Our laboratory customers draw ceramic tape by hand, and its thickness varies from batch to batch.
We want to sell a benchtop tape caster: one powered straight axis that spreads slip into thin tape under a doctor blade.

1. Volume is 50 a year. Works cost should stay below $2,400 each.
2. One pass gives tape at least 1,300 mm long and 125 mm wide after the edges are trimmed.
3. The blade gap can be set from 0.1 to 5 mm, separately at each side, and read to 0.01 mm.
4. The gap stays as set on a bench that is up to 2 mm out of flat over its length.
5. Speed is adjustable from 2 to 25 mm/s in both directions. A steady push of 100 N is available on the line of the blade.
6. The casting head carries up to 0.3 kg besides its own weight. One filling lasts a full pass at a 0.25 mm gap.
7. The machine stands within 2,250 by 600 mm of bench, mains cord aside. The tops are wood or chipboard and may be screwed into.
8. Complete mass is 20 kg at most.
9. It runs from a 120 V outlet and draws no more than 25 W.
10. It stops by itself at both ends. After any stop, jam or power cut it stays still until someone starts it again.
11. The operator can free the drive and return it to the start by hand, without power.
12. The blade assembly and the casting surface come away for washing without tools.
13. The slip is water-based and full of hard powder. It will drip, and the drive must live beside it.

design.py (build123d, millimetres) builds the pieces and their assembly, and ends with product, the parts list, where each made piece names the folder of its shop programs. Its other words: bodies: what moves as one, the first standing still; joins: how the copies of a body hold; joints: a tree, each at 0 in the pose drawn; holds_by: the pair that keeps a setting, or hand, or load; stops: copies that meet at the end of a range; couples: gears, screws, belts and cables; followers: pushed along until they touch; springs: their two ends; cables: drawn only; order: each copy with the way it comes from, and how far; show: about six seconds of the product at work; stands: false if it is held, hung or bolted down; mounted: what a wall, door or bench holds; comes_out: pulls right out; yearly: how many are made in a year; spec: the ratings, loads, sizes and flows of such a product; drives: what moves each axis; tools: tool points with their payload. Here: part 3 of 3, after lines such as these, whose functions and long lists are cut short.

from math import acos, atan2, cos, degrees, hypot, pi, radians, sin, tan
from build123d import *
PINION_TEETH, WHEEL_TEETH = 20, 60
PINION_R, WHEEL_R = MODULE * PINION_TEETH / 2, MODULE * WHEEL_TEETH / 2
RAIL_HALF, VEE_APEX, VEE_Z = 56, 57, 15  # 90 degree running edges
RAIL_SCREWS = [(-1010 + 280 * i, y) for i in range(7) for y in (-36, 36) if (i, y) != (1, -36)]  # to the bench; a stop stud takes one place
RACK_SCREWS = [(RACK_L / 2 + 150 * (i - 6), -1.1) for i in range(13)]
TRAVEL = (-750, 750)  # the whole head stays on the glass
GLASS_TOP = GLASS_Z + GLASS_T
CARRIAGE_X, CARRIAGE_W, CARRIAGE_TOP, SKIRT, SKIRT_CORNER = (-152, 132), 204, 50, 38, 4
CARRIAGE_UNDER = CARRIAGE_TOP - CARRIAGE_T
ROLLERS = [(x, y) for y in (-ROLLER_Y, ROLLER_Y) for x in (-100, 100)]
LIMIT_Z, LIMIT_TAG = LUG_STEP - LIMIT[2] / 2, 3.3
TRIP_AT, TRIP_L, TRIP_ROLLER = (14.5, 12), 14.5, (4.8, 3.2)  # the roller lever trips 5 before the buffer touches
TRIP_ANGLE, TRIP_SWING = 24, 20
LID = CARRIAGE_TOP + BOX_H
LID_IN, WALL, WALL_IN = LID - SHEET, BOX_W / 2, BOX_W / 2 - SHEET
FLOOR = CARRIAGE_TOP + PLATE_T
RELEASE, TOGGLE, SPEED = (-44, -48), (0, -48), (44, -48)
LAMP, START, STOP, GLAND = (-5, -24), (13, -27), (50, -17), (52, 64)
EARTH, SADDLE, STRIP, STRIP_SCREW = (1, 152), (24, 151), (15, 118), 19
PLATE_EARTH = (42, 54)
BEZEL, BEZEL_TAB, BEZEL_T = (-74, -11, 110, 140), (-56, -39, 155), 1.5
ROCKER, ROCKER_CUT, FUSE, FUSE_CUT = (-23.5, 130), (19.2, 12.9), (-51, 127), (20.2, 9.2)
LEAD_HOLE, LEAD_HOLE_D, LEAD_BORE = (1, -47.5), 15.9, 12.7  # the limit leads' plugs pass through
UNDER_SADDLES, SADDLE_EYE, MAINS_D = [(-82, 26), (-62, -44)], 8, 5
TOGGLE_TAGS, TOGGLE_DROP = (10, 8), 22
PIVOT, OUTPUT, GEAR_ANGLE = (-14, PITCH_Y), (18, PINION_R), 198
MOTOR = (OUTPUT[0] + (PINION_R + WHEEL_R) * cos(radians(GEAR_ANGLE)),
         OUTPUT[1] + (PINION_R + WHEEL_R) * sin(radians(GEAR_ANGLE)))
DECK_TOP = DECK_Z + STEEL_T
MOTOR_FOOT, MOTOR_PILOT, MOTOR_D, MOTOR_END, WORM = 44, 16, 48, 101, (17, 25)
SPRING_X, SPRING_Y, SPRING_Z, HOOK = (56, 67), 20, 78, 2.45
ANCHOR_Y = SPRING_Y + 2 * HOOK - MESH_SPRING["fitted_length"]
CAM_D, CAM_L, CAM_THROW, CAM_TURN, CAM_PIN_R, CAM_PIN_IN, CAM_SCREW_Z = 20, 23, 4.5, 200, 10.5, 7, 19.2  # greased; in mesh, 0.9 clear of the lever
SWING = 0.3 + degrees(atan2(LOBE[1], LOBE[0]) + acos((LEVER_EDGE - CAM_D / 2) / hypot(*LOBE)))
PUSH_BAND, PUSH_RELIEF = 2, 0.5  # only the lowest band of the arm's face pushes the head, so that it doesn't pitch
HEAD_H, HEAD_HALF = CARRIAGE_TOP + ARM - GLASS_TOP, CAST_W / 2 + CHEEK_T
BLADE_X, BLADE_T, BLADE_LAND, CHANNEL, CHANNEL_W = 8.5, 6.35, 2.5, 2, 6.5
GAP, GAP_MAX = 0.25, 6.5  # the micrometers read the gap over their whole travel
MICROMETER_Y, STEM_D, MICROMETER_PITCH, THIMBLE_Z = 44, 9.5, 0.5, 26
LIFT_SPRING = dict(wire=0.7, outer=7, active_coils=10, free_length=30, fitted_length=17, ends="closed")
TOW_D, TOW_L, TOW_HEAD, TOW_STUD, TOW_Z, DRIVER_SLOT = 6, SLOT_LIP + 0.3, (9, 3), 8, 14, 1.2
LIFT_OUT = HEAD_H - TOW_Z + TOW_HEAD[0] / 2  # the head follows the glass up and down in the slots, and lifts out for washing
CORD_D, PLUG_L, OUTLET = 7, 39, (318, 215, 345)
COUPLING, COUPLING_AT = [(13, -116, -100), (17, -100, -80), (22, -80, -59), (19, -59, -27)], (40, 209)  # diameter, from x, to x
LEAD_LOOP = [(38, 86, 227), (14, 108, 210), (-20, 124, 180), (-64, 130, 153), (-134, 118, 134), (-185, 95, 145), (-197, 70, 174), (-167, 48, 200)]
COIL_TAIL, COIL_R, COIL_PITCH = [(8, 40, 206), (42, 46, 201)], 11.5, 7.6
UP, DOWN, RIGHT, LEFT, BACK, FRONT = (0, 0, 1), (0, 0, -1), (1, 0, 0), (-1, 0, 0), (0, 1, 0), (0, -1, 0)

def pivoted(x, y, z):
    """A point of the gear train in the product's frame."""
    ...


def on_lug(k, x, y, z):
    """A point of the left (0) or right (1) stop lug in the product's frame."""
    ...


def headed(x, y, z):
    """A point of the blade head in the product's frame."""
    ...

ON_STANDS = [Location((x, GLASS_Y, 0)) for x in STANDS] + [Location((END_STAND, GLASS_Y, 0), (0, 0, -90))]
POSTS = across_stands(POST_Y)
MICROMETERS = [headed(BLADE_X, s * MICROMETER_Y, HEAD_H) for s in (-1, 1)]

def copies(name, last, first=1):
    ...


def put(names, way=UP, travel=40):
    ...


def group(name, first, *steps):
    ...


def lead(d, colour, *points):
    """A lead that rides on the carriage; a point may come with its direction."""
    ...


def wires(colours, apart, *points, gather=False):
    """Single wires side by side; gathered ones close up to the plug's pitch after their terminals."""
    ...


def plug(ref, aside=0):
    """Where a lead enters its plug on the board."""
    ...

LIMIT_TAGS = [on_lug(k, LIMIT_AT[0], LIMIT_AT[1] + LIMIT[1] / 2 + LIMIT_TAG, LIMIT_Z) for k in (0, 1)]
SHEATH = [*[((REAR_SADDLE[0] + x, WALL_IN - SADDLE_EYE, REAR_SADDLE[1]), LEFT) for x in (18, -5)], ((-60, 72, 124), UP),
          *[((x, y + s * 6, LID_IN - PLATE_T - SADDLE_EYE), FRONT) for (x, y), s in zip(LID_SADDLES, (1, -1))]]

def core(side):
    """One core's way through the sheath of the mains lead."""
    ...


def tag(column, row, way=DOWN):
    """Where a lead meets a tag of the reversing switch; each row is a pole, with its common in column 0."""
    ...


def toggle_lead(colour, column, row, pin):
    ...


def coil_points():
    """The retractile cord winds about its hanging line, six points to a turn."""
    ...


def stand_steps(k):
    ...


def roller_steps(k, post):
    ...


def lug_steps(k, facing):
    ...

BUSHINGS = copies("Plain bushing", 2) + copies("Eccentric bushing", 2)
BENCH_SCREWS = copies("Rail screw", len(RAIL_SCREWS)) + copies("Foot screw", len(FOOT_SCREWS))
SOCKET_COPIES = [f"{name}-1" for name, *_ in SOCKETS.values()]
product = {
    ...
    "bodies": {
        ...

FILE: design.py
        "carriage": [
            "Carriage-1", "Index tag-1", *BUSHINGS, *copies("Bushing screw", 4), *copies("Roller bearing inner", 8),
            *copies("Roller washer", 4), *copies("Roller screw", 4), *copies("Stop lug", 2), *copies("Lug screw", 4),
            *copies("Limit switch", 2), *copies("Limit screw", 4), *copies("Buffer", 2), *copies("Cable saddle", 6), "Arm-1", *copies("Arm screw", 2),
            "Motor plate-1", *copies("Plate dowel", 2), *copies("Plate screw", 2), "Lead grommet-1", "Collar-1", *copies("Collar screw", 4),
            "Stop block-1", *copies("Stop block screw", 2), "Stop screw-1", "Stop nut-1", *copies("Spring anchor", 2), *copies("Mesh spring", 2),
            *copies("Side panel", 2), *copies("Panel screw", 4), *copies("Clinch nut", 4), "Cover-1", *copies("Cover screw", 8),
            "Handle-1", *copies("Handle screw", 2), "Lid bush-1", "Potentiometer-1", "Potentiometer nut-1", "Reversing switch-1",
            *copies("Panel nut", 3), "Start button-1", "Stop button-1", "Lamp-1", "Gland-1", "Gland nut-1", "Switch plate-1",
            "Power switch-1", "Fuse drawer-1", "Switch guard-1", *copies("Guard screw", 2), "Terminal strip-1", *copies("Strip screw", 2),
            "Earth stud-1", "Earth terminal-1", "Earth nut-1", *copies("Standoff", 4), *copies("Standoff screw", 4), "Speed board-1",
            *copies("Board screw", 4), *SOCKET_COPIES, *copies("Saddle screw", 2), "Front saddle screw-1", "Lamp nut-1",
            "Rear saddle screw-1", *copies("Lid saddle screw", 2),
            *copies("Roller shim", 4), *copies("Collar washer", 4), *copies("Lid stiffener", 2), "Earth terminal-2", "Earth screw-1"],
        **{f"roller {k}": [f"Roller-{k}", *copies("Roller bearing outer", 2 * k, 2 * k - 1)] for k in range(1, 5)},
        "cradle": ["Eccentric block-1", *copies("Shaft bearing outer", 2), "Bearing spacer-1", "Lever plate-1", *copies("Lever screw", 3), *copies("Deck spacer", 3),
                   "Motor deck-1", *copies("Deck screw", 3), "Gearmotor-1", *copies("Motor screw", 4), *copies("Spring post", 2),
                   *copies("Spring post nut", 2), *copies("Block dowel", 2), *copies("Spacer screw", 3)],
        "output": ["Output shaft-1", *copies("Shaft bearing inner", 2), *copies("Key", 2), "Pinion-1", "Pinion set screw-1", "Spur wheel-1", "Wheel set screw-1"],
        "motor shaft": ["Gearmotor shaft-1", "Key-3", "Pinion-2", "Pinion set screw-2"],
        "cam": ["Cam shaft-1", "Release cam-1", "Cam pin-1", *copies("Release set screw", 2), "Release knob-1"],
        "dial": ["Potentiometer shaft-1", "Speed knob-1", "Knob set screw-1"],
        "toggle": ["Reversing lever-1"],
        "left plunger": ["Limit plunger-1"],
        "right plunger": ["Limit plunger-2"],
        "head": ["Front side plate-1", "Rear side plate-1", "Bridge-1", *copies("Bridge screw", 6), *copies("Micrometer sleeve", 2),
                 *copies("Stem set screw", 2), "Reservoir wall-1", *copies("Wall screw", 2), "Lift spring-1", *copies("Tow screw", 2),
                 *copies("Ballast", 2), *copies("Ballast screw", 4)],
        "front thimble": ["Micrometer thimble-1"],
        "rear thimble": ["Micrometer thimble-2"],
        "blade": ["Blade-1", "Lift rod-1"],
    },
    "joins": [
        *[["Glass-1", name, "rests"] for name in copies("Glass pad", len(POSTS))],
        *[[f"Glass pad-{n}", f"Leveller-{n}", "press"] for n in range(1, len(POSTS) + 1)],
        ["Index tag-1", "Carriage-1", "glue"],
        *[[f"Roller bearing outer-{n}", f"Roller-{(n + 1) // 2}", "press"] for n in range(1, 9)],
        *[[name, "Output shaft-1", "press"] for name in copies("Shaft bearing inner", 2)],
        *[[name, "Carriage-1", "press"] for name in copies("Plate dowel", 2)],
        *[[name, "Eccentric block-1", "press"] for name in copies("Block dowel", 2)],
        ["Cam pin-1", "Release cam-1", "press"],
        ["Lead grommet-1", "Motor plate-1", "snap"],
        *[[name, "Cover-1", "snap"] for name in ("Lid bush-1", "Fuse drawer-1", "Power switch-1")],
        ["Fuse drawer-1", "Switch plate-1", "snap"],  # its barbs pass plate and cover together, and catch behind the cover
        *[[name, "Speed board-1", "solder"] for name in SOCKET_COPIES],
    ],
    "joints": [
        {"name": "travel", "type": "slide", "on": "frame", "moves": "carriage", "at": (0, 0, VEE_Z), "axis": RIGHT, "range": TRAVEL},
        *[{"name": f"roller {k}", "type": "hinge", "on": "carriage", "moves": f"roller {k}", "at": (x, y, VEE_Z), "axis": UP}
          for k, (x, y) in enumerate(ROLLERS, 1)],
        {"name": "mesh", "type": "hinge", "on": "carriage", "moves": "cradle", "at": pivoted(0, 0, FLOOR), "axis": UP, "range": [0, SWING]},
        {"name": "pinion", "type": "hinge", "on": "cradle", "moves": "output", "at": pivoted(*OUTPUT, FLOOR), "axis": UP},
        {"name": "motor", "type": "hinge", "on": "cradle", "moves": "motor shaft", "at": pivoted(*MOTOR, DECK_TOP), "axis": UP},
        {"name": "release", "type": "hinge", "on": "carriage", "moves": "cam", "at": (*RELEASE, FLOOR), "axis": UP, "range": [0, CAM_TURN]},
        {"name": "speed", "type": "hinge", "on": "carriage", "moves": "dial", "at": (*SPEED, LID), "axis": UP, "range": [-150, 150],
         "holds_by": ["Potentiometer shaft-1", "Potentiometer-1"]},
        {"name": "direction", "type": "hinge", "on": "carriage", "moves": "toggle", "at": (*TOGGLE, LID + 2), "axis": BACK, "range": [-18, 18],
         "holds_by": ["Reversing lever-1", "Reversing switch-1"]},
        *[{"name": f"{side} limit", "type": "hinge", "on": "carriage", "moves": f"{side} plunger", "at": on_lug(k, *TRIP_AT, LIMIT_Z), "axis": DOWN,
           "range": [0, TRIP_SWING]} for k, side in enumerate(("left", "right"))],
        {"name": "float", "type": "slide", "on": "carriage", "moves": "head", "at": headed(0, 0, TOW_Z), "axis": UP, "range": [0, LIFT_OUT],
         "comes_out": True, "holds_by": "load"},  # the head also rolls a little in its slots
        *[{"name": f"{side} micrometer", "type": "screw", "on": "head", "moves": f"{side} thimble", "at": point, "axis": UP, "pitch": MICROMETER_PITCH,
           "range": [-360 * GAP / MICROMETER_PITCH, 360 * (GAP_MAX - GAP) / MICROMETER_PITCH]} for side, point in zip(("front", "rear"), MICROMETERS)],
        {"name": "gap", "type": "slide", "on": "head", "moves": "blade", "at": headed(BLADE_X, 0, GAP), "axis": UP, "range": [-GAP, GAP_MAX - GAP]},
    ],
    "stops": [
        *[{"joint": "travel", "at": end, "between": [f"Buffer-{k}", f"Stop stud-{k}"]} for k, end in enumerate(TRAVEL, 1)],
        {"joint": "mesh", "at": 0, "between": ["Lever plate-1", "Stop screw-1"]},
        *[{"joint": "release", "at": end, "between": ["Cam pin-1", "Motor plate-1"]} for end in (0, CAM_TURN)],
        {"joint": "float", "at": 0, "between": ["Front side plate-1", "Glass-1"]},
    ],
    "couples": [
        # Rack and pinion are coupled only while the release is at 0; released, the carriage rolls by hand
        {"follows": "pinion", "drive": "travel", "ratio": -degrees(1 / PINION_R), "between": ["Pinion-1", "Rack-1"]},
        {"follows": "motor", "drive": "pinion", "ratio": -WHEEL_TEETH / PINION_TEETH, "between": ["Pinion-2", "Spur wheel-1"]},
        *[{"follows": f"roller {k}", "drive": "travel", "friction": True,
           "between": [f"Roller-{k}", "Rail-1"]} for k, (_, y) in enumerate(ROLLERS, 1)],
    ],
    "followers": [
        {"joint": "mesh", "between": ["Lever plate-1", "Release cam-1"], "toward": -1},
        {"joint": "gap", "between": ["Blade-1", "Micrometer thimble-1", "Micrometer thimble-2"], "toward": 1},
        {"joint": "left limit", "between": ["Limit plunger-1", "Stop stud-1"], "toward": -1},
        {"joint": "right limit", "between": ["Limit plunger-2", "Stop stud-2"], "toward": -1},
    ],

    "springs": [
        *[{"copy": f"Mesh spring-{k}", "from": ["carriage", pivoted(x, ANCHOR_Y - HOOK, SPRING_Z)], "to": ["cradle", pivoted(x, SPRING_Y + HOOK, SPRING_Z)]}
          for k, x in enumerate(SPRING_X, 1)],
        {"copy": "Lift spring-1", "from": ["head", headed(BLADE_X, 0, HEAD_H)], "to": ["blade", headed(BLADE_X, 0, HEAD_H + LIFT_SPRING["fitted_length"])]},
    ],
    # The gearmotor's 1 N m through 3:1 could push 285 N; the board limits it to 180 N, and cuts out after a second above 150 N.
    "drives": [{"joint": "travel", "by": ["Gearmotor-1", "Gearmotor shaft-1"], "rated": 100, "peak": 180, "speed": 25}],
    "tools": [{"on": "Blade-1", "at": headed(BLADE_X, 0, GAP), "payload_kg": 0.3}],
    # Mains, 120 V AC 0.4 A: coiled cord, inline connector, gland, terminal strip, then a sheathed two-core lead tied to three saddles;
    # live by the 1 A fuse and the power switch to J1, neutral straight to J1. Its cores are sleeved, and the tags take insulated receptacles.
    # Earth: terminal strip to the cover's stud, and to the motor plate's screw, which bonds the side panels, carriage and arm.
    # Bus, 24 V DC 0.9 A, from the board's isolated supply PS1; reference, 5 V 2 mA, from its controller U1.
    # Gearmotor, 24 V, limited to 0.6 A: MOSFET Q1, relay K1, two cross-linked poles of the reversing switch on J2, motor lead on J3.
    # K1's coil, 24 V: stop button on J4, the reversing switch's third pole, the limit switch of the chosen direction on J6 or J7, and the
    # start button on J5 or K1's own contact. Each break drops K1, which brakes the motor until the next start. Lamp on J8, potentiometer on J9.
    # The leads between cover and carriage have loops, so that the cover lifts 80 before they are unplugged.
    "cables": [
        # The coil, 2.9 m of cord, stretches to 1.2 m; here it rides on the carriage and only its last span grows
        {"d": CORD_D, "finish": "black rubber", "through": [
            *[["carriage", (*GLAND, LID + z), UP] for z in (-9, 12, 34)], *[["carriage", p] for p in LEAD_LOOP],
            *[["carriage", (x, *COUPLING_AT), RIGHT] for x in (COUPLING[0][1], COUPLING[-1][2])],
            *[["carriage", p] for p in (*COIL_TAIL, *coil_points())], ["frame", (OUTLET[0], OUTLET[1] - PLUG_L, OUTLET[2]), BACK]]},
        *[lead(d, "black", *[((x, *COUPLING_AT), RIGHT) for x in ends]) for d, *ends in COUPLING],  # the two halves of the inline connector
        *[lead(2, colour, ((GLAND[0] + k, GLAND[1] + 2 * k, LID - 9), DOWN), (38 + 5 * k, 71 + 2 * k, 143 - 3 * k),
               ((STRIP[0] + 10 * k, WALL_IN - 6, STRIP[1] + 9), DOWN)) for k, colour in ((-1, "black"), (0, "white"), (1, "green"))],
        lead(MAINS_D, "grey", *SHEATH),
        lead(2, "black", ((STRIP[0] - 10, WALL_IN - 6, STRIP[1] - 9), DOWN), *core(1), (-65, -52, 143), (-59, -53, 132),
             ((FUSE[0] - 6, 22 - WALL - BEZEL_T, FUSE[1]), FRONT)),
        lead(2, "black", ((FUSE[0] + 6, 22 - WALL - BEZEL_T, FUSE[1]), BACK), ((-36, -56, 128.5), RIGHT), ((ROCKER[0] - 3.5, 17.1 - WALL - BEZEL_T, ROCKER[1]), FRONT)),
        lead(2, "black", ((ROCKER[0] + 3.5, 17.1 - WALL - BEZEL_T, ROCKER[1]), BACK), (-19, -54, 129), ((-16, -45, 119), DOWN), plug("J1", 4)),
        lead(2, "white", ((STRIP[0], WALL_IN - 6, STRIP[1] - 9), DOWN), *core(-1), (-69, -63, 141), (-69, -73, 123), (-57, -74, 109),
             (-38, -68, 107), (-32, -52, 108), (-27, -46, 109), plug("J1", -4)),
        lead(2, "green", ((STRIP[0] + 10, WALL_IN - 6, STRIP[1] - 9), DOWN), (36, 77, 100), (62, 76, 118), (70, 50, 148), (71, -10, 150),
             (66, -60, 152), ((SADDLE[0] + 20, SADDLE_EYE - WALL_IN, SADDLE[1]), LEFT), ((SADDLE[0] - 2, SADDLE_EYE - 1 - WALL_IN, SADDLE[1]), LEFT),
             ((EARTH[0] + 11, 3 - WALL_IN, EARTH[1]), LEFT)),
        lead(2, "green", ((STRIP[0] + 12, WALL_IN - 4, STRIP[1] - 9), DOWN), (34, 80, 91), (56, 73, 91), (68, 57, 92), (69, 37, 89),
             (69, 30, 79), (69, 38, 69), (66, 62, 67), (55, 77, 63), (45, 76, 60), ((PLATE_EARTH[0], PLATE_EARTH[1] + 11, FLOOR + 2), FRONT)),
        *wires(("red", "black"), (2, -1.5, 0), (pivoted(MOTOR[0] + MOTOR_END - 10, MOTOR[1] + WORM[0] - MOTOR_D / 2 - 3, DECK_TOP + WORM[1]), FRONT),
               (54, -21, 113), (44, -23, 98), (26, -23, 98), (18, -26, 116), (20, -38, 132), plug("J3")),
        toggle_lead("red", 1, -1, 1), toggle_lead("black", -1, -1, 7),  # supply and return to the first pole's ends
        *[lead(1.5, colour, tag(s, -1), ((0, TOGGLE[1] - TOGGLE_TAGS[1] / 2, 133 + s), (-s, 0, 0)), tag(-s, 0, UP))
          for s, colour in ((1, "red"), (-1, "black"))],  # crossed links to the second pole's ends
        toggle_lead("orange", 0, -1, 3), toggle_lead("brown", 0, 0, 5),  # both commons to the motor
        *[toggle_lead("grey", column, 1, 4 - 2 * column) for column in (-1, 0, 1)],  # the third pole picks the limit switch
        *wires(("yellow", "white", "blue"), (5, 0, 0), ((*SPEED, LID_IN - 16), DOWN), (43, -47, 120), (47, -47, 88), plug("J9"), gather=True),
        *wires(("red", "red"), (5, 0, 0), ((*STOP, LID - 19), DOWN), (51, -27, 134), (50, -42, 128), plug("J4"), gather=True),
        *wires(("blue", "blue"), (5, 0, 0), ((*START, LID - 19), DOWN), (26, -29, 134), (35, -40, 129), plug("J5"), gather=True),
        *wires(("yellow", "black"), (2, 1.5, 0), ((*LAMP, LID - 16), DOWN), (1, -29, 140), (18, -34, 141), (30, -45, 140), plug("J8")),
        *wires(("grey", "grey"), (16, 0, 0), (LIMIT_TAGS[0], FRONT), (14, -73, 28), (6, -68, 32), (4, -54, 33),
               *[((LEAD_HOLE[0] + 2.5, LEAD_HOLE[1] + 2.5, z), UP) for z in (43, 62)],
               (9, -39, 84), (36, -33, 89), (58, -31, 97), (48, -31, 107), (12, -35, 107), plug("J6"), gather=True),
        *wires(("grey", "grey"), (16, 0, 0), (LIMIT_TAGS[1], BACK), (-52, 76, 31), (-76, 71, 36),
               *[((UNDER_SADDLES[0][0], UNDER_SADDLES[0][1] + y, CARRIAGE_UNDER - SADDLE_EYE), FRONT) for y in (30, -50)],
               *[((UNDER_SADDLES[1][0] + x, UNDER_SADDLES[1][1], CARRIAGE_UNDER - SADDLE_EYE), RIGHT) for x in (-3, 5)], (-14, -48, 35),
               *[((LEAD_HOLE[0] - 2.5, LEAD_HOLE[1] + 2.5, z), UP) for z in (44, 62)],
               (8, -43, 78), (46, -41, 87), (60, -40, 98), (50, -39, 108), (23, -43, 107), plug("J7"), gather=True),
    ],
    "order": [  # set screws, tow screws, spring anchors and the screws of rollers and gear train go in with threadlocker
        group("track", "Rail-1", put("Rack-1"), put(copies("Rack screw", len(RACK_SCREWS)), DOWN)),
        {"put": ["@track"]}, put(copies("Rail screw", len(RAIL_SCREWS))),
        *[step for k in range(1, len(ON_STANDS) + 1) for step in stand_steps(k)],
        put("Glass-1"),
        group("truck", "Carriage-1", put("Index tag-1", FRONT), put(copies("Plate dowel", 2)), put(copies("Cable saddle", 2), DOWN), put(copies("Saddle screw", 2)),
              *[step for k, post in enumerate(BUSHINGS, 1) for step in roller_steps(k, post)], *lug_steps(1, LEFT), *lug_steps(2, RIGHT),
              put("Arm-1"), put(copies("Arm screw", 2), DOWN),
              put("Motor plate-1"), put(copies("Plate screw", 2)), put("Lead grommet-1")),  # the limit leads are threaded and tied here
        put("@truck", RIGHT, 1100),
        put(copies("Stop stud", 2)), put(copies("Stud screw", 2)), put(copies("Spring anchor", 2)),
        put("Earth terminal-2"), put("Earth screw-1"),
        group("block", "Eccentric block-1", put(copies("Block dowel", 2)),
              group("spindle", "Output shaft-1", put(["Shaft bearing inner-1", "Shaft bearing outer-1"], DOWN), put("Bearing spacer-1", UP, 60),
                    put(["Shaft bearing inner-2", "Shaft bearing outer-2"])),
              put("@spindle", UP, 60), put("Key-1", RIGHT), put("Pinion-1", DOWN), put("Pinion set screw-1", BACK)),
        put("@block", UP, 70), put("Collar-1"), put(copies("Collar washer", 4)), put(copies("Collar screw", 4)),
        group("lever", "Lever plate-1", put(copies("Spring post", 2)), put(copies("Spring post nut", 2), DOWN),
              put(copies("Deck spacer", 3)), put(copies("Spacer screw", 3), DOWN)),
        put("@lever"), put(copies("Lever screw", 3)),
        put("Key-2", RIGHT, 10), put("Spur wheel-1"), put("Wheel set screw-1", FRONT, 12),
        group("stop", "Stop block-1", put("Stop nut-1", RIGHT), put("Stop screw-1", RIGHT, 60)),
        put("@stop"), put(copies("Stop block screw", 2)), put(copies("Mesh spring", 2)),
        group("motor", "Motor deck-1", put(["Gearmotor-1", "Gearmotor shaft-1"]), put(copies("Motor screw", 4), DOWN),
              put("Key-3", (cos(pi / PINION_TEETH), sin(pi / PINION_TEETH), 0), 10), put("Pinion-2", DOWN),
              put("Pinion set screw-2", (-sin(pi / PINION_TEETH), cos(pi / PINION_TEETH), 0), 10)),
        put("@motor"), put(copies("Deck screw", 3), UP, 80),
        group("release", "Cam shaft-1", put("Release cam-1", DOWN), put("Cam pin-1", DOWN), put("Release set screw-1", LEFT)),
        put("@release", UP, 110),
        *[step for k in (1, 2) for step in (
            group(f"side {k}", f"Side panel-{k}", put(f"Clinch nut-{2 * k - 1}", BACK, 10), put(f"Clinch nut-{2 * k}", FRONT, 10)),
            put(f"@side {k}"), put(copies("Panel screw", 2 * k, 2 * k - 1), UP, 20))],
        group("lid", "Cover-1", put("Lid bush-1", DOWN),
              put("Switch plate-1", FRONT), put("Switch guard-1", FRONT), put(copies("Guard screw", 2), BACK),
              put("Earth stud-1", FRONT), put("Earth terminal-1", BACK), put("Earth nut-1", BACK), put("Cable saddle-3", BACK), put("Front saddle screw-1", FRONT),
              put("Power switch-1", FRONT), put("Fuse drawer-1", FRONT), put("Terminal strip-1", FRONT), put(copies("Strip screw", 2), BACK),
              put("Cable saddle-4", FRONT), put("Rear saddle screw-1", BACK),
              put("Gland-1"), put("Gland nut-1", DOWN, 15), put(["Start button-1", "Stop button-1", "Lamp-1"]), put([*copies("Panel nut", 3, 2), "Lamp nut-1"], DOWN),
              put(["Reversing switch-1", "Reversing lever-1"], DOWN), put("Panel nut-1"),
              put(["Potentiometer-1", "Potentiometer shaft-1"], DOWN), put("Potentiometer nut-1"),
              put("Speed knob-1"), put("Knob set screw-1", RIGHT),
              group("stiffener", "Lid stiffener-1", put(copies("Cable saddle", 6, 5), DOWN), put(copies("Lid saddle screw", 2))),
              put("Handle-1"), put("@stiffener", DOWN, 12), put("Lid stiffener-2", DOWN, 12), put(copies("Handle screw", 2), DOWN),
              group("board", "Speed board-1", put(SOCKET_COPIES, BACK), put(copies("Standoff", 4), FRONT), put(copies("Board screw", 4), BACK)),
              put("@board", DOWN, 110), put(copies("Standoff screw", 4), FRONT)),
        put("@lid", UP, 130), put(copies("Cover screw", 4), FRONT), put(copies("Cover screw", 8, 5), BACK),
        put("Release knob-1"), put("Release set screw-2", LEFT),
        group("head", "Bridge-1", put(["Front side plate-1", "Rear side plate-1"], DOWN), put(copies("Bridge screw", 6)),
              *[put([f"Micrometer sleeve-{k}", f"Micrometer thimble-{k}"]) for k in (1, 2)], put(copies("Stem set screw", 2), RIGHT),
              put("Blade-1", DOWN), put("Lift spring-1"), put("Lift rod-1", UP, 50), put("Reservoir wall-1", RIGHT, 90), put(copies("Wall screw", 2), RIGHT),
              put(copies("Tow screw", 2), LEFT),
              put("Ballast-1", FRONT), put(copies("Ballast screw", 2), FRONT, 60), put("Ballast-2", BACK), put(copies("Ballast screw", 4, 3), BACK, 60)),
        put("@head"),
        put("Mains plug-1", FRONT),
    ],
    "show": [
        {"move": {"direction": -18}, "seconds": 0.2},
        {"move": {"travel": TRAVEL[0] + 2}, "seconds": 1.6},
        {"move": {"direction": 0, "front micrometer": 360, "rear micrometer": 360, "speed": 60}, "seconds": 0.9},
        {"move": {"direction": 18}, "seconds": 0.2},
        {"move": {"travel": TRAVEL[1] - 2}, "seconds": 3.5, "steady": True},
        {"move": {"direction": 0}, "seconds": 0.2},
    ],
    "stands": False,
    "mounted": ["Rail-1", *copies("Stand foot", len(ON_STANDS)), *BENCH_SCREWS, "Mains plug-1"],
    "spec": {"grams": 19000,
             "volts": 120, "watts": 25,
             "loads": [{"on": "Arm-1", "newtons": 100, "way": LEFT, "at": headed(0, 0, CARRIAGE_TOP - GLASS_TOP + PUSH_BAND / 2)}]},
}
